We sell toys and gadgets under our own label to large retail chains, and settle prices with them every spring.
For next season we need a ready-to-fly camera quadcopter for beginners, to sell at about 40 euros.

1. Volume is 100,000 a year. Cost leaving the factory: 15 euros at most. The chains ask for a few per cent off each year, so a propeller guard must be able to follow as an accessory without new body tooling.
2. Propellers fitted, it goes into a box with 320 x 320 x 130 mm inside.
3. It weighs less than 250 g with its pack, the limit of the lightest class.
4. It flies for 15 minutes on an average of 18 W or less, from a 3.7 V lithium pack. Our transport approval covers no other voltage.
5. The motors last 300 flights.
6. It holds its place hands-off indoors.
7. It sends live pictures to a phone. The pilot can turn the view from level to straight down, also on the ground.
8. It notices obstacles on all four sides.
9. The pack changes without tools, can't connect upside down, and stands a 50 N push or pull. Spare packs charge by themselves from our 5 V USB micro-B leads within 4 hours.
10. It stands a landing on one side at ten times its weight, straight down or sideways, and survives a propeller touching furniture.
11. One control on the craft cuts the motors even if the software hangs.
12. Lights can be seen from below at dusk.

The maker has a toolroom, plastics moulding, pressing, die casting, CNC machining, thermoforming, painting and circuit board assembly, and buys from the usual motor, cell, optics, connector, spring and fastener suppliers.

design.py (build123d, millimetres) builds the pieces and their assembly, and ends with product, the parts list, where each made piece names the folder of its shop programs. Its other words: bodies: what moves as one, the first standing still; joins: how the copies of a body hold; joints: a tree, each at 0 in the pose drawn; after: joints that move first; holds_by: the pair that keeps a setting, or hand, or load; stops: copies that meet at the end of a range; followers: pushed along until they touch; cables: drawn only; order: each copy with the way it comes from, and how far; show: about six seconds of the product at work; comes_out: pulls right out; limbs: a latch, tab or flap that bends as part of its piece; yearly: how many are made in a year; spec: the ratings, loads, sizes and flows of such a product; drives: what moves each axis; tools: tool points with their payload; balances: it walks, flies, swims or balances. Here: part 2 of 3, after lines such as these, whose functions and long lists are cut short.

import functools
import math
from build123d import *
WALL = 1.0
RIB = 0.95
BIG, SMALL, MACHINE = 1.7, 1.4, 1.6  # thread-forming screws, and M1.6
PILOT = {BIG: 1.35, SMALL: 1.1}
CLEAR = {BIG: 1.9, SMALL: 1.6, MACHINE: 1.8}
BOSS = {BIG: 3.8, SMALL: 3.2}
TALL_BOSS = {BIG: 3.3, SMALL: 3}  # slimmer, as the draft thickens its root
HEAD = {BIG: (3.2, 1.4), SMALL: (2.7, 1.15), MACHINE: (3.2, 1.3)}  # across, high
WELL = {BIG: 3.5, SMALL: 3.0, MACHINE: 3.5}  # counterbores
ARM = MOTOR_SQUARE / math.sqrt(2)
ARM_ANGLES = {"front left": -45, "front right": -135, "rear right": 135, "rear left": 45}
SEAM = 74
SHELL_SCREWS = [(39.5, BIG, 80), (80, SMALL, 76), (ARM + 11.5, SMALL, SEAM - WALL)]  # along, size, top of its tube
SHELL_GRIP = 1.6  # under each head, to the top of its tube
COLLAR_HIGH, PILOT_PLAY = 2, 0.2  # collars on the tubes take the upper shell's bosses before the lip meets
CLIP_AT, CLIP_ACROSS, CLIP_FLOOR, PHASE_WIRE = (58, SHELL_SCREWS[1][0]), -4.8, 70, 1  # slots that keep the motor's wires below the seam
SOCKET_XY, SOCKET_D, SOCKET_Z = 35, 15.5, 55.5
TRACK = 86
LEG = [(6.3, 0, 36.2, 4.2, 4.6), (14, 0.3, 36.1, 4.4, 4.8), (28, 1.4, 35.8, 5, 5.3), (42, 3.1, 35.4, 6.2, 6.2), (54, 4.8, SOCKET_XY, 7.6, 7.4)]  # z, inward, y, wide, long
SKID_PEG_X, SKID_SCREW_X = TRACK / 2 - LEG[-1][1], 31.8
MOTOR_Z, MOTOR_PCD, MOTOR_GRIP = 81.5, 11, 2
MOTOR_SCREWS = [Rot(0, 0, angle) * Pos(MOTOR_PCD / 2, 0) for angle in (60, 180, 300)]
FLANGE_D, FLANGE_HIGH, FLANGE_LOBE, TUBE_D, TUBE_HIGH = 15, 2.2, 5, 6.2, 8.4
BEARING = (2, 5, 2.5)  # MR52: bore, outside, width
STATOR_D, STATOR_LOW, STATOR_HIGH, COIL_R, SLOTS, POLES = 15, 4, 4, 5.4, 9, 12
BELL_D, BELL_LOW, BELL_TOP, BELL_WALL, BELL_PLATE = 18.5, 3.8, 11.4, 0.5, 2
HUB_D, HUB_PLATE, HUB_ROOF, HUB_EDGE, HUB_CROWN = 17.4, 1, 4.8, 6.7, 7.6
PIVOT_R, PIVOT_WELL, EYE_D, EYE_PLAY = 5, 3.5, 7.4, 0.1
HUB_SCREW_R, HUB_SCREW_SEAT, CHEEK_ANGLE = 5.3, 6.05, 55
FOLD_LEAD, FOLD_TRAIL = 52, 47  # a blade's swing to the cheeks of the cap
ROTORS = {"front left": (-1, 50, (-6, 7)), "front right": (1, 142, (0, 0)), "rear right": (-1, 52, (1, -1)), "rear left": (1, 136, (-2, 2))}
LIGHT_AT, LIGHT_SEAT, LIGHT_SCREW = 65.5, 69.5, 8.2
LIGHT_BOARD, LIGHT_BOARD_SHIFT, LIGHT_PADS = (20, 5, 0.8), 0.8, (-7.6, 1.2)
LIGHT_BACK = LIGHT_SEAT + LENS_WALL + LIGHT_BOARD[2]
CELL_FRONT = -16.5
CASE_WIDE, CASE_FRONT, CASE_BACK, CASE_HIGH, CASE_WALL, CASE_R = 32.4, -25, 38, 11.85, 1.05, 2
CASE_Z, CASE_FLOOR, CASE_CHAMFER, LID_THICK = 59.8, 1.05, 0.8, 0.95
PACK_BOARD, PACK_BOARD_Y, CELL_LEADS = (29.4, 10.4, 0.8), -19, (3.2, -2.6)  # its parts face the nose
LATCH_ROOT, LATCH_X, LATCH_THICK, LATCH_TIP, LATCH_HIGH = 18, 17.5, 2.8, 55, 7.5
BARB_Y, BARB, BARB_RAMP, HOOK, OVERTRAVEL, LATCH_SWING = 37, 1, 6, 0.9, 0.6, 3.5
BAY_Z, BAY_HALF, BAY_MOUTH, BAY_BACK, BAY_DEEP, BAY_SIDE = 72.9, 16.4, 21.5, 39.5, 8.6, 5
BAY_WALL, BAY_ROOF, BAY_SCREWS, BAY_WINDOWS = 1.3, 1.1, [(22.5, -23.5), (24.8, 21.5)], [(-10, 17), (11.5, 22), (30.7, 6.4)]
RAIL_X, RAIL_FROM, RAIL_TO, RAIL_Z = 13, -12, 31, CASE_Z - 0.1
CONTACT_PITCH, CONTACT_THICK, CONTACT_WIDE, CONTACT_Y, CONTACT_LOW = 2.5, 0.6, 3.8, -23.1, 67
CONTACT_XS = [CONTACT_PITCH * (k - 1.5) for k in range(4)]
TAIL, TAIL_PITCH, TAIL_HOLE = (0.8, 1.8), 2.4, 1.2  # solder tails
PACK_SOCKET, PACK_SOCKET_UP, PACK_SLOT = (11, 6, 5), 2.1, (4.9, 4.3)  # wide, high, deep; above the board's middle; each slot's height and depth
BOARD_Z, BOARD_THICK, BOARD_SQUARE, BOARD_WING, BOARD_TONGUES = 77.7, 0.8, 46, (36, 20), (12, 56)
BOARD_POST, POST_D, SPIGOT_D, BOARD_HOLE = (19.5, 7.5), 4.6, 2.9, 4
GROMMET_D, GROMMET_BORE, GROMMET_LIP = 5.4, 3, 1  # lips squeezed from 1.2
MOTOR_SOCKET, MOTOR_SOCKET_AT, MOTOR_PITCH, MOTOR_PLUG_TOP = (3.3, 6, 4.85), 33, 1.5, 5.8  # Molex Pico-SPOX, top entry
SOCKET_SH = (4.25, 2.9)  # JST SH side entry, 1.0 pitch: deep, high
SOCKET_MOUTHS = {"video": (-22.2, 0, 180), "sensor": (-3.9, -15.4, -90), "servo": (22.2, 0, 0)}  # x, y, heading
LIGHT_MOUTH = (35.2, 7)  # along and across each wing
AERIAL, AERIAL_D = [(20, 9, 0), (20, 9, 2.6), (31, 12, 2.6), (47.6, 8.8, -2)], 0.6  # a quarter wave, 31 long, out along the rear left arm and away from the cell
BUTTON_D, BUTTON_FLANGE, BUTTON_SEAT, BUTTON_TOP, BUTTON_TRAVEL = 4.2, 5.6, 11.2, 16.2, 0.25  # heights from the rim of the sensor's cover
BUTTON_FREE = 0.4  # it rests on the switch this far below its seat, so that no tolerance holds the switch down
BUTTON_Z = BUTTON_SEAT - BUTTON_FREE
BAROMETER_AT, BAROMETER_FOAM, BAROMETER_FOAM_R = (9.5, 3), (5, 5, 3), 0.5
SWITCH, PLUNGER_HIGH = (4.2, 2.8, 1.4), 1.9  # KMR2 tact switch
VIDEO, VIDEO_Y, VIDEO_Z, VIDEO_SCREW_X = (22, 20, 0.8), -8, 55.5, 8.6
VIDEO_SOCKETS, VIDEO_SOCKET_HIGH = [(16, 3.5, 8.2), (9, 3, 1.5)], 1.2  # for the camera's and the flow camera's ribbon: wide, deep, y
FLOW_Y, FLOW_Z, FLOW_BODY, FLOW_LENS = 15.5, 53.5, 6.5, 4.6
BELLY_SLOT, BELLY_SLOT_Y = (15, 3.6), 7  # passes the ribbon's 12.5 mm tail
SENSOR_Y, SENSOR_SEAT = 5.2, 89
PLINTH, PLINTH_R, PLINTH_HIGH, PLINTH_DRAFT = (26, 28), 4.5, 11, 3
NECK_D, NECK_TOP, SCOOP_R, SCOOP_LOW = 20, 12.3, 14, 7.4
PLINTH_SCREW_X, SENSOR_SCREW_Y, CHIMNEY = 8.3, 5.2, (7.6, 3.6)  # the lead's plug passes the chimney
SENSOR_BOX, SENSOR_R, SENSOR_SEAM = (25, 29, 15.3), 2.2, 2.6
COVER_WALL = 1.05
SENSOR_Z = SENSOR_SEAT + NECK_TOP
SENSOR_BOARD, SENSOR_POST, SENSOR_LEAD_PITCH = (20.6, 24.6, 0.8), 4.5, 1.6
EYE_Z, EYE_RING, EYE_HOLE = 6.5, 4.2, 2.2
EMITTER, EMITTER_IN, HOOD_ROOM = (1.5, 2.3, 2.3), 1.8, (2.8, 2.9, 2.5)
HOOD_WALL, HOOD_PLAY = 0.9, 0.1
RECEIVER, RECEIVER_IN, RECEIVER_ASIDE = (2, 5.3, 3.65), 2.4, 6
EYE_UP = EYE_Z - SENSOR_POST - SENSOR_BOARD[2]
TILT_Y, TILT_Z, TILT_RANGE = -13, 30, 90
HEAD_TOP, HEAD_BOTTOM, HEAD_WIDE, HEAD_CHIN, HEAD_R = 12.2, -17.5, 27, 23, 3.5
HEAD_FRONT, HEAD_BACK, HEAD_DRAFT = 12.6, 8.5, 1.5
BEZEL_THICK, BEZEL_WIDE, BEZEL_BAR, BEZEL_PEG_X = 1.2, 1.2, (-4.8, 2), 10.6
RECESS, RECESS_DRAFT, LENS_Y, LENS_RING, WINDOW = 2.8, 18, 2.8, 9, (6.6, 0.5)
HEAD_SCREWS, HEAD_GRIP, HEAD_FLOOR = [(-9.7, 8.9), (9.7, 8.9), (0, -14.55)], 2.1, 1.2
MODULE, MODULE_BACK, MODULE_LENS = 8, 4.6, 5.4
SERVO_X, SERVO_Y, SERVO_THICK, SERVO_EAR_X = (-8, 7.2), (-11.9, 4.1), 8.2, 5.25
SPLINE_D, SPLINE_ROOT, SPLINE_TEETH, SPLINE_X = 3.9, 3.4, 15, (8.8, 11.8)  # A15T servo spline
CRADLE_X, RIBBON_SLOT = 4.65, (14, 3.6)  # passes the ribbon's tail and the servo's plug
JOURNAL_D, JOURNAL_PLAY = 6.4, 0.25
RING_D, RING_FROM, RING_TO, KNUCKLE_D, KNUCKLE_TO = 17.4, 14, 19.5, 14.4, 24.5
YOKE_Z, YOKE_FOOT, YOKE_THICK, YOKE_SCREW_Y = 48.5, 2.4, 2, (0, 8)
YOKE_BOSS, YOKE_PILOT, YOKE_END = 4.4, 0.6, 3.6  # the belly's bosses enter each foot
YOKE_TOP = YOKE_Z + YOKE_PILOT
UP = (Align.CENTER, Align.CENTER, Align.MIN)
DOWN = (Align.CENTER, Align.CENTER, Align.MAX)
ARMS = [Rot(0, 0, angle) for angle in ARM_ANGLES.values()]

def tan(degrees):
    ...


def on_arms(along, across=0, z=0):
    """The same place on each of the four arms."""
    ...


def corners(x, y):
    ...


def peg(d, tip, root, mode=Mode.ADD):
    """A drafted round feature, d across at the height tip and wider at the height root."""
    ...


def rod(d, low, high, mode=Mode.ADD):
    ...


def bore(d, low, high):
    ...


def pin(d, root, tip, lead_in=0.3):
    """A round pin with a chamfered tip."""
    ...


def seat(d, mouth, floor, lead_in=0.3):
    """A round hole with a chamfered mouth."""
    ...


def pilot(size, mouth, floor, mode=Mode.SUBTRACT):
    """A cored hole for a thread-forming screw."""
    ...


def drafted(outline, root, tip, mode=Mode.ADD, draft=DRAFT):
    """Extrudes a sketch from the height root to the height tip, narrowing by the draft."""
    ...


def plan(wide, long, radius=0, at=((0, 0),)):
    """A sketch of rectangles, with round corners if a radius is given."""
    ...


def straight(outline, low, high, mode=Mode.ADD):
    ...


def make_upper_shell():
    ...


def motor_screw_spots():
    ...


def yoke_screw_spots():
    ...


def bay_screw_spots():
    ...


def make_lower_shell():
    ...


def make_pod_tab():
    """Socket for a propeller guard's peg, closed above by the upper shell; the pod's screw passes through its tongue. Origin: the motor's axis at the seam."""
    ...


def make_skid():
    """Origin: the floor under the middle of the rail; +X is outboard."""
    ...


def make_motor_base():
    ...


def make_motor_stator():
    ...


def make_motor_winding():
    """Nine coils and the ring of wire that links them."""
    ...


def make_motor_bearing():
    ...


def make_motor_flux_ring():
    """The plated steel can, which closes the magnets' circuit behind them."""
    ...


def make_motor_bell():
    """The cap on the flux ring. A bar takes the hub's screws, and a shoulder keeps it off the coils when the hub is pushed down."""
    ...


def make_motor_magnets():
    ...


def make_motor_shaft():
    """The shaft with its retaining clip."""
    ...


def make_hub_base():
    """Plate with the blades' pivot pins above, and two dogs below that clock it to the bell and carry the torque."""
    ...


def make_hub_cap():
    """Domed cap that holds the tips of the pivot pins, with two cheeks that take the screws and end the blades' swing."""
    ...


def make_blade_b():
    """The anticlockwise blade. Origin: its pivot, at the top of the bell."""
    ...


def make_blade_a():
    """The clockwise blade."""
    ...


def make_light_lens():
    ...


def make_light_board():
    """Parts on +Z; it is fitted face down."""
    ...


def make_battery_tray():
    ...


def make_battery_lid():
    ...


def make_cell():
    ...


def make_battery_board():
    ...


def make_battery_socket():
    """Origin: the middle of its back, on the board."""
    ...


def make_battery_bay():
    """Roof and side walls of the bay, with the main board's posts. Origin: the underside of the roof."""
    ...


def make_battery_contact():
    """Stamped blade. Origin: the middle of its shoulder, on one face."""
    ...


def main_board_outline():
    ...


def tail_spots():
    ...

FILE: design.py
def make_main_board():
    with BuildPart() as board:
        straight(main_board_outline(), 0, BOARD_THICK)
        with Locations(*corners(*BOARD_POST)):
            bore(BOARD_HOLE, 0, BOARD_THICK)
        with Locations(*tail_spots()):
            bore(TAIL_HOLE, 0, BOARD_THICK)
    return board.part


def make_grommet():
    with BuildPart() as grommet:
        rod(GROMMET_D, -GROMMET_LIP, 0)
        rod(BOARD_HOLE, 0, BOARD_THICK)
        rod(GROMMET_D, BOARD_THICK, BOARD_THICK + GROMMET_LIP)
        bore(GROMMET_BORE, -GROMMET_LIP, BOARD_THICK + GROMMET_LIP)
    return grommet.part


def sh_socket(pins):
    """JST SH socket, keyed by its off-centre mouth, which lies at x = 0 and faces +X."""
    deep, high = SOCKET_SH
    with BuildPart() as socket:
        Box(deep, pins + 2, high, align=(Align.MAX, Align.CENTER, Align.MIN))
        with Locations((0, 0, 0.7)):
            Box(3, pins + 1, 1.8, align=(Align.MAX, Align.CENTER, Align.MIN), mode=Mode.SUBTRACT)
    return socket.part


def sh_plug(pins):
    with BuildPart() as plug:
        with Locations((0, 0, 0.7)):
            Box(3, pins + 1.03, 1.8, align=(Align.MAX, Align.CENTER, Align.MIN))
        with Locations((0, 0, 0.2)):
            Box(1.8, pins + 2, 2.7, align=(Align.MIN, Align.CENTER, Align.MIN))
    return plug.part


def motor_plug_outline(grow=0):
    """The rib on one side keys it."""
    deep, wide, _ = MOTOR_SOCKET
    return plan(deep - 1.3 + grow, wide - 1 + grow) + plan(1, 1.2 + grow, at=[(deep / 2 - 0.7, MOTOR_PITCH / 2)])


def make_motor_socket():
    with BuildPart() as socket:
        Box(*MOTOR_SOCKET, align=UP)
        straight(motor_plug_outline(), 1.4, MOTOR_SOCKET[2], Mode.SUBTRACT)
    return socket.part


def make_motor_plug():
    with BuildPart() as plug:
        straight(motor_plug_outline(0.03), 1.4, MOTOR_SOCKET[2])
        straight(plan(*MOTOR_SOCKET[:2]), MOTOR_SOCKET[2], MOTOR_PLUG_TOP)
    return plug.part


def make_aerial():
    with BuildPart() as aerial:
        with BuildLine():
            FilletPolyline(*AERIAL, radius=1.5)
        with BuildSketch():
            with Locations(AERIAL[0][:2]):
                Circle(AERIAL_D / 2)
        sweep()
    return aerial.part


def make_barometer_foam():
    """Open-cell pad that keeps rotor wash and light off the barometer's port."""
    with BuildPart() as foam:
        straight(plan(*BAROMETER_FOAM[:2], BAROMETER_FOAM_R), 0, BAROMETER_FOAM[2])
    return foam.part


def make_power_switch():
    with BuildPart() as switch:
        Box(*SWITCH, align=UP)
        bore(1.7, 0.6, SWITCH[2])
    return switch.part


def make_switch_plunger():
    with BuildPart() as plunger:
        rod(1.6, 0.6 + BUTTON_TRAVEL, PLUNGER_HIGH)
    return plunger.part


def make_power_button():
    """Origin: the top of its flange."""
    with BuildPart() as button:
        peg(BUTTON_D - 0.1, BUTTON_TOP - BUTTON_Z, 0)
        fillet(button.edges().group_by(Axis.Z)[-1], 0.8)
        rod(BUTTON_FLANGE, -WALL, 0)
        rod(2, SENSOR_POST + SENSOR_BOARD[2] + PLUNGER_HIGH - BUTTON_Z, -WALL)
    return button.part


def make_video_module():
    with BuildPart() as module:
        straight(plan(*VIDEO[:2], 1), 0, VIDEO[2])
        straight(plan(12, 12, 0.5, [(0, -3.5)]), -1.8, 0)  # the warm shield can faces the vents, away from the battery
        for wide, deep, y in VIDEO_SOCKETS:
            straight(plan(wide, deep, at=[(0, y)]), VIDEO[2], VIDEO[2] + VIDEO_SOCKET_HIGH)
        with Locations((-VIDEO_SCREW_X, 0), (VIDEO_SCREW_X, 0)):
            bore(CLEAR[SMALL], 0, VIDEO[2])
    return module.part


def make_flow_camera():
    with BuildPart() as camera:
        Box(FLOW_BODY, FLOW_BODY, 3, align=UP)
        rod(FLOW_LENS, -2, 0)
        bore(2, -2, -1.7)
    return camera.part


# ---------------------------------------------------------------- Obstacle sensor

def sensor_screw_spots():
    return [(0, -SENSOR_SCREW_Y), (0, SENSOR_SCREW_Y)]


def make_sensor_base():
    scoop = Location((0, 0, SCOOP_LOW + SCOOP_R), (90, 0, 0))
    with BuildPart() as room:
        drafted(plan(PLINTH[0] - 2 * WALL, PLINTH[1] - 2 * WALL, PLINTH_R - WALL), 0, PLINTH_HIGH - WALL, draft=PLINTH_DRAFT)
        with Locations(scoop):
            Cylinder(SCOOP_R + WALL, PLINTH[1], align=UP, mode=Mode.SUBTRACT)
        peg(NECK_D - 2 * WALL - 0.2, NECK_TOP - WALL, 0)
        with Locations((-PLINTH_SCREW_X, 0), (PLINTH_SCREW_X, 0)):
            peg(BOSS[BIG], 0, NECK_TOP, Mode.SUBTRACT)
    with BuildPart() as base:
        drafted(plan(*PLINTH, PLINTH_R), 0, PLINTH_HIGH, draft=PLINTH_DRAFT)
        fillet(base.edges().group_by(Axis.Z)[-1], 0.6)
        with Locations(scoop):
            Cylinder(SCOOP_R, PLINTH[1], align=UP, mode=Mode.SUBTRACT)
        peg(NECK_D, NECK_TOP, SCOOP_LOW - 0.5)
        drafted(plan(1.2, 2.4, at=[(x * (PLINTH[0] / 2 - 0.6), 0) for x in (-1, 1)]), 0.5, PLINTH_HIGH - 3)  # grip ribs
        straight(plan(CHIMNEY[0] + 2 * RIB, CHIMNEY[1] + 2 * RIB, 1.8), NECK_TOP, NECK_TOP + WALL)  # key
        add(room.part, mode=Mode.SUBTRACT)
        straight(plan(*CHIMNEY, 1), NECK_TOP - 2, NECK_TOP + 2, Mode.SUBTRACT)
        with Locations(*sensor_screw_spots()):
            bore(CLEAR[BIG], NECK_TOP - 2, NECK_TOP)
        with Locations((-PLINTH_SCREW_X, 0), (PLINTH_SCREW_X, 0)):
            bore(PILOT[BIG], 0, 9)
    return base.part


def make_sensor_floor():
    with BuildPart() as floor:
        straight(plan(SENSOR_BOX[0] - 2 * COVER_WALL - 0.2, SENSOR_BOX[1] - 2 * COVER_WALL - 0.2, SENSOR_R - WALL), 0, WALL)
        with Locations(*sensor_screw_spots()):
            peg(BOSS[BIG], SENSOR_POST, WALL)
            bore(CLEAR[BIG], 0, SENSOR_POST)
        straight(plan(CHIMNEY[0] + 2 * RIB + 0.2, CHIMNEY[1] + 2 * RIB + 0.2, 1.9), 0, WALL, Mode.SUBTRACT)
    return floor.part


def sensor_sides(size, inset=0):
    """The middle of each side of a rectangle, with X pointing out."""
    return [Rot(0, 0, 90 * k) * Pos(size[k % 2] / 2 - inset, 0) for k in range(4)]


def make_sensor_cover():
    wide, long, high = SENSOR_BOX
    with BuildPart() as room:
        drafted(plan(wide - 2 * COVER_WALL, long - 2 * COVER_WALL, SENSOR_R - WALL + 0.2), 0, high - COVER_WALL)
        fillet(room.edges().group_by(Axis.Z)[-1], 1)
    with BuildPart() as cover:
        drafted(plan(wide, long, SENSOR_R + 0.2), 0, high)
        fillet(cover.edges().group_by(Axis.Z)[-1], SENSOR_R - 0.2)
        add(room.part, mode=Mode.SUBTRACT)
        with Locations(*sensor_screw_spots()):
            peg(TALL_BOSS[BIG], SENSOR_POST + SENSOR_BOARD[2], high - WALL / 2)
            pilot(BIG, SENSOR_POST + SENSOR_BOARD[2], high - COVER_WALL - 1)
        drafted(plan(BUTTON_D + 2, 3), high - COVER_WALL / 2, BUTTON_SEAT)  # the bore leaves two ribs, which guide the power button
        peg(BUTTON_D + 0.2, high + 1, BUTTON_SEAT - 1, Mode.SUBTRACT)
        with Locations(*[side * Location((0, 0, EYE_Z), (0, 90, 0)) for side in sensor_sides(SENSOR_BOX)]):
            bore(EYE_RING, -2, 1)
        straight(plan(wide, 0.4, at=[(0, SENSOR_SEAM - long / 2)]), high - 0.1, high, Mode.SUBTRACT)
    return cover.part


def make_sensor_board():
    with BuildPart() as board:
        straight(plan(*SENSOR_BOARD[:2], 1), 0, SENSOR_BOARD[2])
        with Locations(*sensor_screw_spots()):
            bore(CLEAR[BIG], 0, SENSOR_BOARD[2])
    return board.part


def make_emitter():
    """Side-looking infrared diode; it shines along +X."""
    with BuildPart() as emitter:
        Box(*EMITTER, align=UP)
        with Locations((EMITTER[0] / 2, 0, EYE_UP)):
            Sphere(0.9)
    return emitter.part


def make_emitter_hood():
    """Opaque hood over one emitter. Its nose runs out through the cover, so that no light falls inside. Origin: the top edge of the board."""
    deep, wide, high = HOOD_ROOM
    wall, play = HOOD_WALL, HOOD_PLAY
    with BuildPart() as hood:
        straight(plan(deep + wall, wide + 2 * wall, at=[(play - (deep + wall) / 2, 0)]), 0, high + wall)
        straight(plan(wall, wide + 2 * wall, at=[(play + wall / 2, 0)]), EYE_UP - EYE_RING / 2 - 0.1, high + wall)
        chamfer(hood.edges().group_by(Axis.Z)[0].sort_by(Axis.X)[0], 0.3)
        with Locations(Location((0, 0, EYE_UP), (0, 90, 0))):
            pin(EYE_RING - 0.1, play + wall, play + wall + COVER_WALL, 0.25)
            bore(EYE_HOLE, 0, 3)
        straight(plan(deep, wide, at=[(play - deep / 2, 0)]), 0, high, Mode.SUBTRACT)
    return hood.part


def make_receiver():
    """Side-looking 38 kHz receiver; it looks along +X, through the cover."""
    with BuildPart() as receiver:
        Box(*RECEIVER, align=UP)
        with Locations((RECEIVER[0] / 2, 0, RECEIVER[2] / 2)):
            Sphere(0.95)
    return receiver.part


# ---------------------------------------------------------------- Camera

def head_outline(inset=0):
    with BuildSketch(mode=Mode.PRIVATE) as outline:
        Polygon((-HEAD_CHIN / 2, HEAD_BOTTOM), (HEAD_CHIN / 2, HEAD_BOTTOM), (HEAD_WIDE / 2, HEAD_TOP), (-HEAD_WIDE / 2, HEAD_TOP), align=None)
        fillet(outline.vertices(), HEAD_R)
        if inset:
            offset(amount=-inset)
    return outline.sketch


def head_windows():
    """The two openings in the face."""
    with BuildSketch(mode=Mode.PRIVATE) as windows:
        add(head_outline(HEAD_FRONT * tan(HEAD_DRAFT) + BEZEL_WIDE))
        with Locations((0, BEZEL_BAR[0])):
            Rectangle(HEAD_WIDE, BEZEL_BAR[1], mode=Mode.SUBTRACT)
        fillet([v for v in windows.vertices() if abs(v.Y - BEZEL_BAR[0]) < BEZEL_BAR[1]], 1.8)
    return windows.sketch


def head_room(depth):
    """The room in one half of the head, less its screw tubes and the ribs that cradle the servo; depth is signed."""
    side = math.copysign(1, depth)
    with BuildPart() as ribs:
        drafted(plan(RIB + 0.3, 40, at=[(-CRADLE_X, 0), (CRADLE_X, 0)]), depth, 0)
        drafted(plan(6, RIB + 0.3, at=[(SERVO_X[0] - 3.02, -7.5), (SERVO_X[1] + 3.02, -7.5)]), depth, 0)  # a stop at each end of the servo
        drafted(plan(12, SERVO_Y[1] - SERVO_Y[0] + 0.2, at=[(0, sum(SERVO_Y) / 2)]), 0, side * (SERVO_THICK / 2 + 0.02), Mode.SUBTRACT)
        with Locations(*HEAD_SCREWS):
            peg(WELL[SMALL] + 2 * RIB + 0.05, 0, depth)
    with BuildPart(mode=Mode.PRIVATE) as room:
        drafted(head_outline(WALL), 0, depth, draft=HEAD_DRAFT)
        add(ribs.part, mode=Mode.SUBTRACT)
    return room.part


def journal_holes(mode=Mode.SUBTRACT):
    with Locations(Rot(0, 90, 0), Rot(0, -90, 0)):
        rod(JOURNAL_D + JOURNAL_PLAY, SPLINE_X[0], HEAD_WIDE / 2 + 1, mode)


def make_camera_front():
    floor = HEAD_FRONT - RECESS
    with BuildPart() as front:
        drafted(head_outline(), 0, HEAD_FRONT, draft=HEAD_DRAFT)
        drafted(head_windows(), HEAD_FRONT, floor, Mode.SUBTRACT, RECESS_DRAFT)
        add(head_room(floor - WALL), mode=Mode.SUBTRACT)
        with Locations((0, LENS_Y)):
            rod(LENS_RING, floor, floor + 0.8)
            bore(WINDOW[0] + 0.1, floor, floor + 0.8)
            bore(MODULE_LENS + 0.2, floor - WALL, floor)
        with Locations(*HEAD_SCREWS):
            rod(2.9, -0.8, 0)
            bore(PILOT[SMALL], -0.8, 6)
        with Locations((-BEZEL_PEG_X, BEZEL_BAR[0]), (BEZEL_PEG_X, BEZEL_BAR[0])):
            bore(1.2, HEAD_FRONT - 1.5, HEAD_FRONT)
        journal_holes()
    return front.part


def make_camera_back():
    with BuildPart() as back:
        drafted(head_outline(), 0, -HEAD_BACK, draft=HEAD_DRAFT)
        fillet(back.edges().group_by(Axis.Z)[0], 1)
        add(head_room(HEAD_FLOOR - HEAD_BACK), mode=Mode.SUBTRACT)
        with Locations(*HEAD_SCREWS):
            bore(3.0, -0.9, 0)
            bore(CLEAR[SMALL], -HEAD_GRIP, 0)
            peg(WELL[SMALL], -HEAD_GRIP, -HEAD_BACK, Mode.SUBTRACT)
        drafted(plan(*RIBBON_SLOT, 1), 0, -HEAD_BACK - 0.1, Mode.SUBTRACT)
        journal_holes()
    return back.part


def make_camera_bezel():
    with BuildPart() as bezel:
        straight(head_outline(HEAD_FRONT * tan(HEAD_DRAFT)), 0, BEZEL_THICK)
        straight(head_windows(), 0, BEZEL_THICK, Mode.SUBTRACT)
        chamfer(bezel.faces().sort_by(Axis.Z)[-1].outer_wire().edges(), 0.3)
        with Locations((-BEZEL_PEG_X, BEZEL_BAR[0]), (BEZEL_PEG_X, BEZEL_BAR[0])):
            rod(1.1, -1.2, 0)
    return bezel.part


def make_camera_window():
    with BuildPart() as window:
        rod(WINDOW[0], 0, WINDOW[1])
    return window.part


def make_camera_module():
    wall = HEAD_FRONT - RECESS - WALL
    with BuildPart() as module:
        straight(plan(MODULE, MODULE), MODULE_BACK, wall - 1.2)
        rod(MODULE - 1, wall - 1.2, wall)
        rod(MODULE_LENS, wall, wall + 0.9)
        bore(2.4, wall + 0.6, wall + 0.9)
    return module.part


def make_servo_case():
    with BuildPart() as case:
        with Locations((sum(SERVO_X) / 2, sum(SERVO_Y) / 2)):
            Box(SERVO_X[1] - SERVO_X[0], SERVO_Y[1] - SERVO_Y[0], SERVO_THICK)
        with Locations((SERVO_EAR_X + 0.5, sum(SERVO_Y) / 2)):
            Box(1, 20, SERVO_THICK)
        with Locations(Rot(0, 90, 0)):
            rod(SERVO_THICK - 0.4, SERVO_X[1], SPLINE_X[0])
            bore(SPLINE_D + 0.1, SERVO_X[1] - 2, SPLINE_X[0])
    return case.part


def spline_outline(play=0):
    with BuildSketch(mode=Mode.PRIVATE) as outline:
        tip, root, pitch = (SPLINE_D + play) / 2, (SPLINE_ROOT + play) / 2, 360 / SPLINE_TEETH
        tooth = ((root, -0.4), (tip, -0.1), (tip, 0.1), (root, 0.4))  # radius, share of the pitch
        Polygon(*[Vector(radius, 0).rotate(Axis.Z, (k + share) * pitch) for k in range(SPLINE_TEETH) for radius, share in tooth], align=None)
    return outline.sketch


def make_servo_output():
    with BuildPart() as output:
        rod(SPLINE_D + 0.04, SERVO_X[1] - 2, SPLINE_X[0] + 0.3)
        straight(spline_outline(), SPLINE_X[0], SPLINE_X[1])
        bore(PILOT[SMALL], SPLINE_X[1] - 4, SPLINE_X[1])
    return output.part


@functools.cache
def make_left_yoke():
    """One side of the gimbal, from the tilt axis: X to the rear, Y up, Z outboard."""
    top, (near, far) = YOKE_TOP - TILT_Z, (y - TILT_Y for y in YOKE_SCREW_Y)
    mouth = SPLINE_X[0] + 0.5
    with BuildSketch() as arm:
        Polygon((3, -5), (far + YOKE_END, top - 5), (far + YOKE_END, top), (near - YOKE_END, top), (near - YOKE_END, top - 4), (-1, 5), align=None)
        fillet(arm.vertices().filter_by_position(Axis.Y, top - 6, top - 3), 3)
    with BuildPart() as yoke:
        peg(KNUCKLE_D, KNUCKLE_TO, RING_TO)
        fillet(yoke.edges().group_by(Axis.Z)[-1], 1)
        peg(RING_D, RING_FROM, RING_TO)
        straight(arm.sketch, RING_TO, RING_TO + YOKE_THICK)
        with BuildSketch(Plane.XY.offset(RING_TO)):
            with Locations(((near + far) / 2, top)):
                Rectangle(far - near + 2 * YOKE_END, YOKE_FOOT + 0.07, align=(Align.CENTER, Align.MAX))
        with BuildSketch(Plane.XY.offset(RAIL_X - YOKE_END)):
            with Locations(((near + far) / 2, top)):
                Rectangle(far - near + 2 * YOKE_END - 0.4, YOKE_FOOT - 0.03, align=(Align.CENTER, Align.MAX))
        loft()
        peg(RING_D - 2 * WALL - 0.1, RING_TO - WALL, RING_FROM, Mode.SUBTRACT)
        peg(KNUCKLE_D - 2 * WALL, KNUCKLE_TO - WALL, RING_TO - WALL, Mode.SUBTRACT)
        peg(JOURNAL_D - 0.08, mouth, KNUCKLE_TO - WALL)
        chamfer(yoke.edges().group_by(Axis.Z)[0], 0.4)
        straight(spline_outline(0.06), mouth, SPLINE_X[1], Mode.SUBTRACT)
        bore(CLEAR[SMALL], mouth, KNUCKLE_TO)
        peg(WELL[SMALL] + 0.4, SPLINE_X[1] + WALL, KNUCKLE_TO, Mode.SUBTRACT)
        with Locations(*[Location((x, top, RAIL_X), (90, 0, 0)) for x in (near, far)]):
            bore(CLEAR[BIG], 0, YOKE_FOOT + 1)
            seat(YOKE_BOSS + PILOT_PLAY, 0, YOKE_PILOT, 0.25)
    return yoke.part


def make_right_yoke():
    with BuildPart() as yoke:
        add(mirror(make_left_yoke(), Plane.XY, mode=Mode.PRIVATE))
    return yoke.part


# ---------------------------------------------------------------- Screws (bought)

def pan_screw(d, length):
    across, high = HEAD[d]
    point = 0.2 if d == MACHINE else 0.8 * d
    with BuildPart() as screw:
        with BuildSketch(Plane.XZ):
            tip = d / 2 - point if d == MACHINE else 0.15
            Polygon((0, -length), (tip, -length), (d / 2, point - length), (d / 2, 0), (across / 2, 0), (across / 2, 0.55 * high), (0.34 * across, high), (0, high), align=None)
        revolve(axis=Axis.Z)
        with Locations((0, 0, high)):
            Box(d, 0.4, 0.7, align=DOWN, mode=Mode.SUBTRACT)
            Box(0.4, d, 0.7, align=DOWN, mode=Mode.SUBTRACT)
    return screw.part


def make_board_screw():
    with BuildPart() as screw:
        add(pan_screw(SMALL, 4))
        rod(POST_D, 0, 0.4)
    return screw.part


# ---------------------------------------------------------------- Places

FROM_BELOW = Rot(180, 0, 0)
PODS = on_arms(ARM, z=MOTOR_Z)
SPINS = [Pos(pod.position) * Rot(0, 0, ROTORS[name][1]) for name, pod in zip(ARM_ANGLES, PODS)]
HUBS = [spin * Pos(0, 0, BELL_TOP) for spin in SPINS]
BLADES = [(name, hand, hub * Rot(0, 0, 180 * k) * Pos(PIVOT_R, 0) * Rot(0, 0, swing), swing)
          for (name, (hand, _, swings)), hub in zip(ROTORS.items(), HUBS) for k, swing in enumerate(swings)]
HEAD_AT = Location((0, TILT_Y, TILT_Z), (90, 0, 0))
YOKE_AT = Location(Plane((0, TILT_Y, TILT_Z), x_dir=(0, 1, 0), z_dir=(1, 0, 0)))
BOARD_TOP = BOARD_Z + BOARD_THICK
SOCKETS = {name: Pos(x, y, BOARD_TOP) * Rot(0, 0, heading) for name, (x, y, heading) in SOCKET_MOUTHS.items()}
MOTOR_SOCKETS, LIGHT_SOCKETS = on_arms(MOTOR_SOCKET_AT, z=BOARD_TOP), on_arms(*LIGHT_MOUTH, BOARD_TOP)
AERIAL_AT = ARMS[-1] * Pos(0, 0, BOARD_TOP)
SENSOR_AT = Pos(0, SENSOR_Y, SENSOR_Z)
SENSOR_DECK = SENSOR_AT * Pos(0, 0, SENSOR_POST + SENSOR_BOARD[2])
PACK_BOARD_AT = Location((0, PACK_BOARD_Y, CASE_Z + CASE_FLOOR + PACK_BOARD[1] / 2), (90, 0, 0))
CONTACTS = [Location(Plane((x - CONTACT_THICK / 2, CONTACT_Y, BOARD_Z), x_dir=(0, 1, 0), z_dir=(1, 0, 0))) for x in CONTACT_XS]

if __name__ == "__main__":
    skid, tab, lens, light_board, grommet, contact, emitter = make_skid(), make_pod_tab(), make_light_lens(), make_light_board(), make_grommet(), make_battery_contact(), make_emitter()

    base, stator, winding, bearing = make_motor_base(), make_motor_stator(), make_motor_winding(), make_motor_bearing()
    bell, flux_ring, magnets, shaft = make_motor_bell(), make_motor_flux_ring(), make_motor_magnets(), make_motor_shaft()
    hub_base, hub_cap, blade_a, blade_b = make_hub_base(), make_hub_cap(), make_blade_a(), make_blade_b()
    socket_2, plug_2 = sh_socket(2), sh_plug(2)
    motor_socket, motor_plug, hood, receiver = make_motor_socket(), make_motor_plug(), make_emitter_hood(), make_receiver()
    big_6, big_10, small_4, small_6 = pan_screw(BIG, 6), pan_screw(BIG, 10), pan_screw(SMALL, 4), pan_screw(SMALL, 6)
    machine_4, machine_8, board_screw = pan_screw(MACHINE, 4), pan_screw(MACHINE, 8), make_board_screw()
    assembly = Compound(children=[
        Location() * make_lower_shell(),  # Lower shell-1
        Location() * make_upper_shell(),  # Upper shell-1
        *[place * tab for place in on_arms(ARM, z=SEAM)],  # Pod tab
        *[Rot(0, 0, angle) * Pos(TRACK / 2, 0) * skid for angle in (0, 180)],  # Skid
        *[pod * base for pod in PODS],  # Motor base
        *[pod * stator for pod in PODS],  # Motor stator
        *[pod * winding for pod in PODS],  # Motor winding
        *[pod * Pos(0, 0, z) * bearing for pod in PODS for z in (0, TUBE_HIGH - BEARING[2])],  # Motor bearing
        *[spin * bell for spin in SPINS],  # Motor bell
        *[spin * flux_ring for spin in SPINS],  # Motor flux ring
        *[spin * magnets for spin in SPINS],  # Motor magnets
        *[spin * shaft for spin in SPINS],  # Motor shaft
        *[hub * hub_base for hub in HUBS],  # Hub base
        *[hub * hub_cap for hub in HUBS],  # Hub cap
        *[place * blade_a for _, hand, place, _ in BLADES if hand < 0],  # Blade A
        *[place * blade_b for _, hand, place, _ in BLADES if hand > 0],  # Blade B
        *[place * lens for place in on_arms(LIGHT_AT, z=LIGHT_SEAT)],  # Light lens
        *[place * FROM_BELOW * light_board for place in on_arms(LIGHT_AT, z=LIGHT_BACK)],  # Light board
        Pos(0, 0, BAY_Z) * make_battery_bay(),  # Battery bay-1
        *[place * contact for place in CONTACTS],  # Battery contact
        Pos(0, 0, CASE_Z) * make_battery_tray(),  # Battery tray-1
        Pos(0, 0, CASE_Z + CASE_HIGH) * make_battery_lid(),  # Battery lid-1
        Pos(0, CELL_FRONT, CASE_Z + CASE_FLOOR) * make_cell(),  # Cell-1
        PACK_BOARD_AT * make_battery_board(),  # Battery board-1
        PACK_BOARD_AT * Pos(0, PACK_SOCKET_UP, PACK_BOARD[2]) * make_battery_socket(),  # Battery socket-1
        Pos(0, 0, BOARD_Z) * make_main_board(),  # Main board-1
        *[Pos(x, y, BOARD_Z) * grommet for x, y in corners(*BOARD_POST)],  # Grommet
        SOCKETS["video"] * sh_socket(6),  # Six-way socket-1
        SOCKETS["video"] * sh_plug(6),  # Six-way plug-1
        SOCKETS["sensor"] * sh_socket(5),  # Five-way socket-1
        SOCKETS["sensor"] * sh_plug(5),  # Five-way plug-1
        SOCKETS["servo"] * sh_socket(3),  # Three-way socket-1
        SOCKETS["servo"] * sh_plug(3),  # Three-way plug-1
        *[place * socket_2 for place in LIGHT_SOCKETS],  # Two-way socket
        *[place * plug_2 for place in LIGHT_SOCKETS],  # Two-way plug
        *[place * motor_socket for place in MOTOR_SOCKETS],  # Motor socket
        *[place * motor_plug for place in MOTOR_SOCKETS],  # Motor plug
        AERIAL_AT * make_aerial(),  # Aerial-1
        Pos(*BAROMETER_AT, BOARD_TOP) * make_barometer_foam(),  # Barometer foam-1
        SENSOR_DECK * make_power_switch(),  # Power switch-1
        SENSOR_DECK * make_switch_plunger(),  # Switch plunger-1
        SENSOR_AT * Pos(0, 0, BUTTON_Z) * make_power_button(),  # Power button-1
        Pos(0, VIDEO_Y, VIDEO_Z) * make_video_module(),  # Video module-1
        Pos(0, FLOW_Y, FLOW_Z) * make_flow_camera(),  # Flow camera-1
        Pos(0, SENSOR_Y, SENSOR_SEAT) * make_sensor_base(),  # Sensor base-1
        SENSOR_AT * make_sensor_floor(),  # Sensor floor-1
        SENSOR_AT * make_sensor_cover(),  # Sensor cover-1
        SENSOR_AT * Pos(0, 0, SENSOR_POST) * make_sensor_board(),  # Sensor board-1
        *[SENSOR_DECK * side * emitter for side in sensor_sides(SENSOR_BOARD, EMITTER_IN)],  # Infrared emitter
        *[SENSOR_DECK * side * hood for side in sensor_sides(SENSOR_BOARD)],  # Emitter hood
        *[SENSOR_DECK * side * Pos(0, RECEIVER_ASIDE) * receiver for side in sensor_sides(SENSOR_BOARD, RECEIVER_IN)],  # Infrared receiver
        YOKE_AT * make_left_yoke(),  # Left yoke-1
        YOKE_AT * make_right_yoke(),  # Right yoke-1
        HEAD_AT * make_camera_front(),  # Camera front-1
        HEAD_AT * make_camera_back(),  # Camera back-1
        HEAD_AT * Pos(0, 0, HEAD_FRONT) * make_camera_bezel(),  # Camera bezel-1
        HEAD_AT * Pos(0, LENS_Y, HEAD_FRONT - RECESS) * make_camera_window(),  # Camera window-1
        HEAD_AT * Pos(0, LENS_Y) * make_camera_module(),  # Camera module-1
        HEAD_AT * make_servo_case(),  # Servo case-1
        YOKE_AT * make_servo_output(),  # Servo output-1
        *[place * FROM_BELOW * big_6 for place in on_arms(SHELL_SCREWS[0][0], z=SHELL_SCREWS[0][2] - SHELL_GRIP)],  # Shell screw
        *[place * FROM_BELOW * small_6 for along, _, tube_top in SHELL_SCREWS[1:] for place in on_arms(along, z=tube_top - SHELL_GRIP)],  # Arm screw
        *[Pos(0, 0, MOTOR_Z - MOTOR_GRIP) * place * FROM_BELOW * machine_4 for place in motor_screw_spots()],  # Motor screw
        *[hub * Pos(0, y, HUB_SCREW_SEAT) * machine_8 for hub in HUBS for y in (-HUB_SCREW_R, HUB_SCREW_R)],  # Hub screw
        *[Pos(x, y, LEG[-1][0]) * FROM_BELOW * big_6 for x, y in corners(SKID_SCREW_X, SOCKET_XY)],  # Skid screw
        *[Pos(x, y, BAY_Z + BAY_ROOF) * big_6 for x, y in bay_screw_spots()],  # Bay screw
        *[Pos(x, y, BOARD_TOP + GROMMET_LIP) * board_screw for x, y in corners(*BOARD_POST)],  # Board screw
        *[place * small_4 for place in on_arms(LIGHT_AT + LIGHT_SCREW, z=LIGHT_BACK)],  # Light screw
        *[Pos(x, VIDEO_Y, VIDEO_Z + VIDEO[2]) * small_4 for x in (-VIDEO_SCREW_X, VIDEO_SCREW_X)],  # Video screw
        *[Pos(x, SENSOR_Y, SENSOR_SEAT - WALL) * FROM_BELOW * big_6 for x in (-PLINTH_SCREW_X, PLINTH_SCREW_X)],  # Plinth screw
        *[SENSOR_AT * Pos(x, y, -WALL) * FROM_BELOW * big_10 for x, y in sensor_screw_spots()],  # Sensor screw
        *[Pos(x, y, YOKE_TOP - YOKE_FOOT) * FROM_BELOW * big_6 for x, y in yoke_screw_spots()],  # Yoke screw
        *[HEAD_AT * Pos(x, y, -HEAD_GRIP) * FROM_BELOW * small_6 for x, y in HEAD_SCREWS],  # Camera screw
        YOKE_AT * Pos(0, 0, SPLINE_X[1] + WALL) * small_4,  # Servo screw-1
    ])


# ---------------------------------------------------------------- Product

def copies(name, count, first=1):
    return [f"{name}-{k}" for k in range(first, first + count)]


def made(name, material, finish, **more):
    return {name: {"folder": name.lower().replace(" ", "_"), "material": material, "finish": finish, **more}}


def bought(name, what, material, finish, grams, **more):
    return {name: {"bought": what, "material": material, "finish": finish, "grams": grams, **more}}


def tapped(d, pitch, start, end):
    return {"male": False, "d": d, "pitch": pitch, "from": list(start), "to": list(end)}


def cable(d, finish, points, first, last, place=Location(), on_camera=0):
    """A lead through points, leaving along first and arriving along last; its first on_camera points move with the camera."""
    points = [Vector(p) for p in points]
    ways = [Vector(first), *((b - a).normalized() + (c - b).normalized() for a, b, c in zip(points, points[1:], points[2:])), Vector(last)]
    turn = Rot(*place.orientation)
    through = [["camera" if k < on_camera else "frame", [round(v, 2) for v in (place * Pos(p)).position], [round(v, 3) for v in (turn * Pos(way.normalized())).position]]
               for k, (p, way) in enumerate(zip(points, ways))]
    return {"d": d, "finish": finish, "through": through}


def arm_leads(arm):
    """Three phase wires, from the windings down through both clips and up past the screw boss to their plug; and the light's pair, to theirs."""
    leads, neck, root = [], CLIP_AT[1], SHELL_SCREWS[0][0]
    for k, finish in ((-1, "red rubber"), (0, "black rubber"), (1, "yellow rubber")):
        clipped = CLIP_FLOOR + (k + 1.55) * PHASE_WIRE
        way = [(ARM - COIL_R, 1.1 * k, MOTOR_Z + FLANGE_HIGH + 0.6), (ARM - FLANGE_D / 2, 1.1 * k, MOTOR_Z + FLANGE_HIGH + 0.6), (ARM - 11.5, 1.1 * k - 1, MOTOR_Z), (neck + 8, k - 3.6, 75 + 0.6 * k),
               (neck + 2, CLIP_ACROSS, clipped), (neck - 2, CLIP_ACROSS, clipped), (CLIP_AT[0] + 2, CLIP_ACROSS, clipped), (CLIP_AT[0] - 2, CLIP_ACROSS, clipped),
               (47, CLIP_ACROSS + 1.1 * k, 76.5), (root + 1, CLIP_ACROSS + 1.1 * k, 84.5), (root - 2.8, 1.3 * k - 2.4, 87.4), (MOTOR_SOCKET_AT, MOTOR_PITCH * k, BOARD_TOP + MOTOR_PLUG_TOP)]
        leads.append(cable(PHASE_WIRE, finish, way, (-1, 0, 0), (0, 0, -1), arm))
    for k, finish in ((-1, "red rubber"), (1, "black rubber")):
        way = [(LIGHT_AT + LIGHT_PADS[0], k * LIGHT_PADS[1], LIGHT_BACK), (53, 3 + 0.8 * k, 76), (44, 6.5 + 0.5 * k, PLUG_Z - 0.5), (LIGHT_MOUTH[0] + PLUG_LONG, LIGHT_MOUTH[1] + 0.5 * k, PLUG_Z)]
        leads.append(cable(0.5, finish, way, (-0.5, 0, 1), (-1, 0, 0), arm))
    return leads


def head_loop(x):
    """Out of the head on a level with its axis, round a slack bow and up through the belly ahead of the flow camera's view; all in one plane, so that the ribbon bends flatwise."""
    return [(x, TILT_Y + HEAD_BACK, TILT_Z), (x, TILT_Y + HEAD_BACK + 3.5, TILT_Z - 0.5), (x, BELLY_SLOT_Y + 2.5, YOKE_Z - 7.5), (x, BELLY_SLOT_Y, YOKE_Z + 1.5)]


PLUG_LONG, PLUG_Z, VIDEO_TOP = 1.8, BOARD_TOP + 1.6, VIDEO_Z + VIDEO[2]
PLUG_END, SERVO_LEAD_X = SOCKET_MOUTHS["servo"][0] + PLUG_LONG, 4.8
SENSOR_PLUG = (SOCKETS["sensor"] * Pos(PLUG_LONG, 0)).position
RIBBON_ENDS = [(0, VIDEO_Y + y + deep / 2, VIDEO_TOP + VIDEO_SOCKET_HIGH / 2) for _, deep, y in VIDEO_SOCKETS]
SENSOR_LOOP, SENSOR_LOOP_Z = [(4, -10), (12, -2), (11, 10), (5, 15), (0, 11)], 84  # slack to plug it in under the lifted upper shell; it coils 15 mm inside the seam and the bosses
FIVE_WAYS = [(-2, "red rubber"), (-1, "black rubber"), (0, "white rubber"), (1, "yellow rubber"), (2, "grey rubber")]  # each wire's place in its plug; the grey one is the power button's
SIX_WAYS = [(-1.5, "red rubber"), (-0.5, "black rubber"), (0.5, "white rubber"), (1.5, "yellow rubber")]  # the two outer ways are empty, and keep this plug out of the sensor's socket
THREE_WAYS = [(1, "red rubber"), (0, "black rubber"), (-1, "white rubber")]
MOTOR = "brushless outrunner motor 1504, 3000 rpm/V, 0.2 ohm, 3.7 V, 5 A"
SERVO = "2 g micro servo 3.7 V, plastic gears 250:1, potentiometer, 15-tooth 3.9 spline"
TACT = "tact switch KMR2, 2 N"
WASHER_HEAD, WASHER_HEAD_THREADS = "washer-head thread-forming screw 1.4 x 4, washer 4.6", [{"male": True, "d": SMALL, "pitch": -0.45, "from": [0, 0, 0], "to": [0, 0, -4]}]
BLACK, GREY = "#26272a plastic", "#3a3b3e plastic"
SCREWS = {"Shell screw": "TAPPING 1.7x6", "Arm screw": "TAPPING 1.4x6", "Motor screw": "ISO7045 M1.6x4", "Hub screw": "ISO7045 M1.6x8", "Skid screw": "TAPPING 1.7x6",
          "Bay screw": "TAPPING 1.7x6", "Light screw": "TAPPING 1.4x4", "Video screw": "TAPPING 1.4x4",
          "Plinth screw": "TAPPING 1.7x6", "Sensor screw": "TAPPING 1.7x10", "Yoke screw": "TAPPING 1.7x6", "Camera screw": "TAPPING 1.4x6", "Servo screw": "TAPPING 1.4x4"}
ABOVE, BELOW, AHEAD, BEHIND, LEFT, RIGHT = [0, 0, 1], [0, 0, -1], [0, -1, 0], [0, 1, 0], [1, 0, 0], [-1, 0, 0]

bodies, joints, stops, drives, motor_steps, propeller_steps, plug_steps = {"frame": ["Lower shell-1"]}, [], [], [], [], [], []
for n, (name, pod) in enumerate(zip(ROTORS, PODS), 1):
    fixed = [f"Motor base-{n}", f"Motor stator-{n}", f"Motor winding-{n}", *copies("Motor bearing", 2, 2 * n - 1)]
    turning = [f"Motor bell-{n}", f"Motor flux ring-{n}", f"Motor magnets-{n}", f"Motor shaft-{n}"]
    hub_screws, hand = copies("Hub screw", 2, 2 * n - 1), ROTORS[name][0]
    blades = copies("Blade B" if hand > 0 else "Blade A", 2, 1 if n < 3 else 3)
    bodies[f"{name} rotor"] = [*turning, f"Hub base-{n}", f"Hub cap-{n}", *hub_screws]
    joints.append({"name": f"{name} rotor", "type": "hinge", "on": "frame", "moves": f"{name} rotor", "at": list(pod.position), "axis": [0, 0, hand]})
    drives.append({"joint": f"{name} rotor", "by": [f"Motor stator-{n}", f"Motor magnets-{n}"], "rated": 0.006, "peak": 0.008, "speed": 8500 * 6})
    for k, (blade, (_, _, place, swing)) in enumerate(zip(blades, BLADES[2 * n - 2:2 * n]), 1):
        pivot, ends = f"{name} blade {k}", [-FOLD_TRAIL - hand * swing, FOLD_LEAD - hand * swing]
        bodies[pivot] = [blade]
        joints.append({"name": pivot, "type": "hinge", "on": f"{name} rotor", "moves": pivot, "at": list((place * Pos(0, 0, HUB_ROOF / 2)).position), "axis": [0, 0, hand], "range": ends})
        stops += [{"joint": pivot, "at": end, "between": [blade, f"Hub cap-{n}"]} for end in ends]
    motor_steps += [{"put": fixed + turning, "from": ABOVE, "travel": 20}, {"put": copies("Motor screw", 3, 3 * n - 2), "from": BELOW, "travel": 25}]
    propeller_steps += [{"put": part, "from": ABOVE, "travel": 15} for part in ([f"Hub base-{n}"], blades, [f"Hub cap-{n}"], hub_screws)]
    plug_steps += [{"put": [f"Motor plug-{n}"], "from": ABOVE, "travel": 8}, {"put": [f"Two-way plug-{n}"], "from": list((ARMS[n - 1] * Pos(1, 0)).position), "travel": 5}]
SOCKET_COPIES = ["Six-way socket-1", "Five-way socket-1", "Three-way socket-1", *copies("Two-way socket", 4), *copies("Motor socket", 4)]
OUTWARD = [LEFT, BEHIND, RIGHT, AHEAD]  # the sensor's four sides

product = {
    "name": "Camera quadcopter",
    "yearly": 100000,
    "pieces": {
        **made("Lower shell", "ABS", BLACK), **made("Upper shell", "ABS", BLACK), **made("Pod tab", "ABS", BLACK), **made("Skid", "PP", BLACK),
        **made("Hub base", "PA6", BLACK), **made("Hub cap", "PA6", BLACK), **made("Blade A", "PP", GREY), **made("Blade B", "PP", GREY),
        **made("Light lens", "PC", "clear"), **made("Light board", "FR4", "green"),
        **made("Battery bay", "ABS", BLACK), **made("Battery contact", "brass C260", "gold"),
        **made("Battery tray", "ABS", BLACK), **made("Battery lid", "ABS", BLACK), **made("Battery board", "FR4", "green"),
        **made("Main board", "FR4", "green"), **made("Barometer foam", "foam", "black foam"), **made("Power button", "ABS", BLACK),
        **made("Sensor base", "ABS", BLACK), **made("Sensor floor", "ABS", BLACK), **made("Sensor board", "FR4", "green"),
        **made("Sensor cover", "PC", BLACK),  # a black grade that passes infrared
        **made("Emitter hood", "ABS", BLACK),  # carbon black, which passes none
        **made("Left yoke", "ABS", BLACK), **made("Right yoke", "ABS", BLACK), **made("Camera front", "ABS", BLACK), **made("Camera back", "ABS", BLACK),
        **made("Camera bezel", "ABS", "silver paint"), **made("Camera window", "PC", "clear"),
        **bought("Motor base", MOTOR, "aluminium", "black anodised aluminium", 0.6,
                 threads=[tapped(MACHINE, 0.35, screw.position, screw.position + (0, 0, FLANGE_HIGH)) for screw in MOTOR_SCREWS]),
        **bought("Motor stator", MOTOR, "electrical steel M270-35A", "grey steel", 1.8), **bought("Motor winding", MOTOR, "copper", "copper", 0.9),
        **bought("Motor bearing", MOTOR, "steel", "steel", 0.15), **bought("Motor magnets", MOTOR, "steel", "nickel", 1.1), **bought("Motor shaft", MOTOR, "steel", "steel", 0.4),
        **bought("Motor flux ring", MOTOR, "steel DC01", "zinc steel", 1.1),
        **bought("Motor bell", MOTOR, "aluminium", "aluminium", 0.6,
                 threads=[tapped(MACHINE, 0.35, (0, y, BELL_TOP), (0, y, BELL_TOP - BELL_PLATE)) for y in (-HUB_SCREW_R, HUB_SCREW_R)]),
        **bought("Cell", "lithium-polymer pouch cell 103052, 3.7 V 1800 mAh 15C, with protection circuit and thermistor", "aluminium", "aluminium", 32),
        **bought("Grommet", "M3 silicone damping grommet for a 4 mm hole", "silicone", "grey rubber", 0.04),
        **bought("Five-way socket", "JST SH socket SM05B-SRSS-TB", "PA6", "white plastic", 0.09), **bought("Five-way plug", "JST SH plug SHR-05V-S", "PA6", "white plastic", 0.05),
        **bought("Six-way socket", "JST SH socket SM06B-SRSS-TB", "PA6", "white plastic", 0.1), **bought("Six-way plug", "JST SH plug SHR-06V-S", "PA6", "white plastic", 0.06),
        **bought("Three-way socket", "JST SH socket SM03B-SRSS-TB", "PA6", "white plastic", 0.07), **bought("Three-way plug", "JST SH plug SHR-03V-S", "PA6", "white plastic", 0.03),
        **bought("Two-way socket", "JST SH socket SM02B-SRSS-TB", "PA6", "white plastic", 0.06), **bought("Two-way plug", "JST SH plug SHR-02V-S", "PA6", "white plastic", 0.02),
        **bought("Motor socket", "Molex Pico-SPOX header 87437-0343, 3 A", "PA6", "white plastic", 0.12), **bought("Motor plug", "Molex Pico-SPOX plug 87439-0300, 3 A", "PA6", "white plastic", 0.06),
        **bought("Battery socket", "blade power socket, 4 ways at 2.5 pitch, 7 A a way, forks of gold on nickel", "PA6", "black plastic", 0.45),
        **bought("Aerial", "2.4 GHz wire aerial, solid insulated wire 0.6 x 31", "copper", "white plastic", 0.04),
        **bought("Power switch", TACT, "steel", "steel", 0.04), **bought("Switch plunger", TACT, "PA6", "black plastic", 0.01),
        **bought("Video module", "Wi-Fi video module 3.7 V 1 W, two camera inputs, printed antenna", "FR4", "blue plastic", 2.2),
        **bought("Flow camera", "VGA camera module for optical flow, 2.8 V", "PC", "black plastic", 0.3),
        **bought("Camera module", "720p camera module 8 x 8, 2.8 V", "PC", "black plastic", 0.5),
        **bought("Infrared emitter", "side-looking infrared LED 940 nm, 1.3 V 0.03 W", "PC", "dark grey plastic", 0.02),
        **bought("Infrared receiver", "side-looking infrared receiver IRM-V538, 38 kHz, 2.7 to 5.5 V", "PC", "black plastic", 0.06),
        **bought("Servo case", SERVO, "ABS", "blue plastic", 2.0),
        **bought("Servo output", SERVO, "acetal (POM)", "white plastic", 0.1),
        **bought("Board screw", WASHER_HEAD, "steel", "zinc steel", 0.13, threads=WASHER_HEAD_THREADS),
        **{name: {"bought": what} for name, what in SCREWS.items()},  # the M1.6 screws come with a thread-locking patch, which is not drawn
    },
    "bodies": {
        **bodies,
        "camera": ["Camera front-1", "Camera back-1", "Camera bezel-1", "Camera window-1", "Camera module-1", "Servo case-1", *copies("Camera screw", 3)],
        "battery": ["Battery tray-1", "Battery lid-1", "Cell-1", "Battery board-1", "Battery socket-1"],
        "button": ["Power button-1"],
        "plunger": ["Switch plunger-1"],
    },
    "joins": [
        ["Battery lid-1", "Battery tray-1", "weld"],  # ultrasonic, drawn with its ridge melted down
        ["Cell-1", "Battery tray-1", "glue"],  # double-sided tape
        ["Flow camera-1", "Lower shell-1", "glue"],
        ["Barometer foam-1", "Main board-1", "glue"],  # by a bead round its edge, clear of the barometer's port
        ["Camera bezel-1", "Camera front-1", "glue"], ["Camera window-1", "Camera front-1", "glue"], ["Camera module-1", "Camera front-1", "glue"],
        *[[part, "Main board-1", "solder"] for part in (*SOCKET_COPIES, *copies("Battery contact", 4), "Aerial-1")],
        *[[socket.replace("socket", "plug"), socket, "press"] for socket in SOCKET_COPIES],  # the connectors' own friction lock
        ["Battery socket-1", "Battery board-1", "solder"],
        *[[part, "Sensor board-1", "solder"] for part in (*copies("Infrared emitter", 4), *copies("Infrared receiver", 4), "Power switch-1")],
        *[[hood, "Sensor cover-1", "glue"] for hood in copies("Emitter hood", 4)],
    ],
    "joints": [
        *joints,
        {"name": "camera tilt", "type": "hinge", "on": "frame", "moves": "camera", "at": [0, TILT_Y, TILT_Z], "axis": LEFT, "range": [0, TILT_RANGE]},
        {"name": "battery", "type": "slide", "on": "frame", "moves": "battery", "at": [0, 0, CASE_Z + CASE_HIGH / 2], "axis": BEHIND, "range": [0, BAY_BACK - CASE_FRONT + 2],
         "comes_out": True, "after": {"left latch": LATCH_SWING, "right latch": LATCH_SWING}, "holds_by": ["Battery tray-1", "Battery bay-1"]},  # both barbs hook 0.9 behind the bay's catches
        {"name": "power button", "type": "slide", "on": "frame", "moves": "button", "at": [0, SENSOR_Y, SENSOR_Z + BUTTON_SEAT], "axis": BELOW, "range": [-BUTTON_FREE, BUTTON_TRAVEL],
         "holds_by": "hand"},  # the switch's own dome carries and returns it
        {"name": "switch", "type": "slide", "on": "frame", "moves": "plunger", "at": list((SENSOR_DECK * Pos(0, 0, 1)).position), "axis": BELOW, "range": [0, BUTTON_TRAVEL]},
    ],
    "followers": [{"joint": "switch", "between": ["Switch plunger-1", "Power button-1"], "toward": -1}],
    "limbs": [{"name": name, "of": "Battery tray-1", "box": [[min(x * (LATCH_X - 0.4), x * 22), LATCH_ROOT + 0.5, 0], [max(x * (LATCH_X - 0.4), x * 22), LATCH_TIP + 1, CASE_HIGH + 1]],
               "at": [x * (LATCH_X + 0.5), LATCH_ROOT, CASE_Z + CASE_HIGH], "axis": [0, 0, x], "range": [0, LATCH_SWING]} for name, x in (("left latch", 1), ("right latch", -1))],
    "stops": [*stops, {"joint": "battery", "at": 0, "between": ["Battery tray-1", "Battery bay-1"]}, {"joint": "power button", "at": -BUTTON_FREE, "between": ["Power button-1", "Sensor cover-1"]}],
    "drives": [*drives, {"joint": "camera tilt", "by": ["Servo output-1", "Servo case-1"], "rated": 0.01, "peak": 0.025, "speed": 60}],
    "tools": [{"on": "Camera module-1", "at": [0, TILT_Y - HEAD_FRONT, TILT_Z + LENS_Y], "payload_kg": 0}],
    "balances": True,  # it flies: hover at 6300 rpm and 4 mN m, full thrust 1.85 times its weight at 3.7 V
    # Rails. VBAT: the cell, 3.7 V, 4.5 A in hover and 12 A at most, through the battery board's 20 A fuse and two 7 A blades a pole to the main board's two power switches.
    # VMOT: VBAT behind the large switch, 12 A, for the four bridges and their controllers. VSW: VBAT behind the small one, 0.55 A, for the regulator and VAUX.
    # VAUX: VSW behind a 0.75 A resettable fuse, 0.45 A, for the video module, servo and lights.
    # +3V0: the main board's regulator, 85 mA, for the flight controller, inertial chip, barometer, radio and obstacle sensor.
    # VBUS: 5 V, 0.6 A, to the battery board's charger, which reads the cell's thermistor on a third lead and fills the cell in 3.5 hours.
    # Each motor: a 5 A bridge with its controller on its wing of the main board; three 26 AWG wires to a 3 A plug, which carry 2.4 A rms at peak torque; commutated on back-EMF, so no encoder, and no brake.
    # Each light: a two-way plug on the same wing. Servo: the three-way plug. Obstacle sensor and power button: the five-way plug. Video module: the six-way plug.
    # Stop: the power button, pressed for 0.1 s or more, toggles an on/off chip that opens both power switches, so the drives lose their supply whatever the firmware does. At a radio command or a crash the flight controller ends its throttle pulses.
    "cables": [
        *[lead for arm in ARMS for lead in arm_leads(arm)],
        *[{"d": d, "finish": finish, "through": [["battery", [x * CELL_LEADS[0], y, CASE_Z + CASE_FLOOR + PACK_BOARD[1] / 2 + CELL_LEADS[1]], AHEAD] for y in (CELL_FRONT, PACK_BOARD_Y)]}
          for x, d, finish in ((1, 1.6, "red rubber"), (0, 0.6, "white rubber"), (-1, 1.6, "black rubber"))],
        *[cable(0.55, finish, [(-PLUG_END, -k, PLUG_Z), (-28.6, 0.2 - 0.6 * k, 76), (-26, 2.2 - 0.6 * k, 66), (-20, 3.7 - 0.6 * k, 58.5), (-RAIL_X, 3.7 - 0.6 * k, 57.4), (-9.9 - 0.6 * k, 1.5, VIDEO_TOP + 1.5),
                               (-9.7 - 0.6 * k, VIDEO_Y + 5, VIDEO_TOP)], RIGHT, (0, -1, -0.6)) for k, finish in SIX_WAYS],
        *[cable(0.55, finish, [(SENSOR_PLUG.X + k, SENSOR_PLUG.Y, PLUG_Z), (SENSOR_PLUG.X + k, SENSOR_PLUG.Y - 2.8, 82.3), (SENSOR_PLUG.X + k, SENSOR_PLUG.Y + 1, 84.8),
                               *[(x, y, SENSOR_LOOP_Z + 0.6 * k) for x, y in SENSOR_LOOP], (k, SENSOR_Y, SENSOR_SEAT - 0.5),
                               (k * SENSOR_LEAD_PITCH, SENSOR_Y, SENSOR_Z + SENSOR_POST)], AHEAD, ABOVE) for k, finish in FIVE_WAYS],
        *[cable(0.55, finish, [(SERVO_LEAD_X + 0.6 * k, TILT_Y + SERVO_THICK / 2, TILT_Z), *head_loop(SERVO_LEAD_X + 0.6 * k), (7.5, 5.5 - 0.6 * k, 55), (RAIL_X, 4 - 0.6 * k, 57.2), (20, 4 - 0.6 * k, 58.5),
                               (26, 2.5 - 0.6 * k, 66), (28.6, 0.5 - 0.6 * k, 76), (PLUG_END, -k, PLUG_Z)], BEHIND, RIGHT, on_camera=3) for k, finish in THREE_WAYS],
        cable(0.3, "orange plastic", [(0, TILT_Y - MODULE_BACK, TILT_Z + LENS_Y + 3.4), (0, TILT_Y + 4.4, TILT_Z + 5.4), (0, TILT_Y + 6, TILT_Z + 1), *head_loop(0), (0, 6, 55), RIBBON_ENDS[0]],
              BEHIND, AHEAD, on_camera=5),
        cable(0.3, "orange plastic", [(0, FLOW_Y - FLOW_BODY / 2, FLOW_Z + 2.6), (0, 6, 58), (0, -1.5, 58), RIBBON_ENDS[1]], AHEAD, AHEAD),
    ],
    "order": [
        {"put": ["Lower shell-1"]},
        {"put": copies("Light lens", 4), "from": ABOVE, "travel": 15},
        {"put": copies("Light board", 4), "from": ABOVE, "travel": 15},
        {"put": copies("Light screw", 4), "from": ABOVE, "travel": 15},
        {"put": ["Flow camera-1", "Video module-1"], "from": ABOVE, "travel": 30},
        {"put": copies("Video screw", 2), "from": ABOVE, "travel": 30},
        {"group": "head", "steps": [
            {"put": ["Camera front-1"]},
            {"put": ["Camera window-1", "Camera bezel-1"], "from": AHEAD, "travel": 10},
            {"put": ["Camera module-1"], "from": BEHIND, "travel": 15},
            {"put": ["Servo case-1", "Servo output-1"], "from": BEHIND, "travel": 15},
            {"put": ["Camera back-1"], "from": BEHIND, "travel": 15},
            {"put": copies("Camera screw", 3), "from": BEHIND, "travel": 15},
            {"put": ["Left yoke-1"], "from": LEFT, "travel": 15},
            {"put": ["Servo screw-1"], "from": LEFT, "travel": 20},
            {"put": ["Right yoke-1"], "from": RIGHT, "travel": 15}]},
        {"put": ["@head"], "from": BELOW, "travel": 20},
        {"put": copies("Yoke screw", 4), "from": BELOW, "travel": 40},
        {"put": ["Battery bay-1"], "from": ABOVE, "travel": 30},
        {"put": copies("Bay screw", 4), "from": ABOVE, "travel": 15},
        *motor_steps,
        {"group": "main board", "steps": [
            {"put": ["Main board-1"]},
            {"put": SOCKET_COPIES, "from": ABOVE, "travel": 10},
            {"put": ["Aerial-1"], "from": ABOVE, "travel": 10},
            {"put": copies("Battery contact", 4), "from": BELOW, "travel": 10},
            {"put": ["Barometer foam-1"], "from": ABOVE, "travel": 10},
            {"put": copies("Grommet", 4), "from": ABOVE, "travel": 10}]},
        {"put": ["@main board"], "from": ABOVE, "travel": 20},
        {"put": copies("Board screw", 4), "from": ABOVE, "travel": 15},
        {"put": ["Six-way plug-1"], "from": RIGHT, "travel": 5},
        {"put": ["Three-way plug-1"], "from": LEFT, "travel": 5},
        *plug_steps,
        {"put": copies("Pod tab", 4), "from": ABOVE, "travel": 15},
        {"group": "sensor board", "steps": [
            {"put": ["Sensor board-1"]},
            {"put": [*copies("Infrared emitter", 4), *copies("Infrared receiver", 4), "Power switch-1", "Switch plunger-1"], "from": ABOVE, "travel": 10}]},
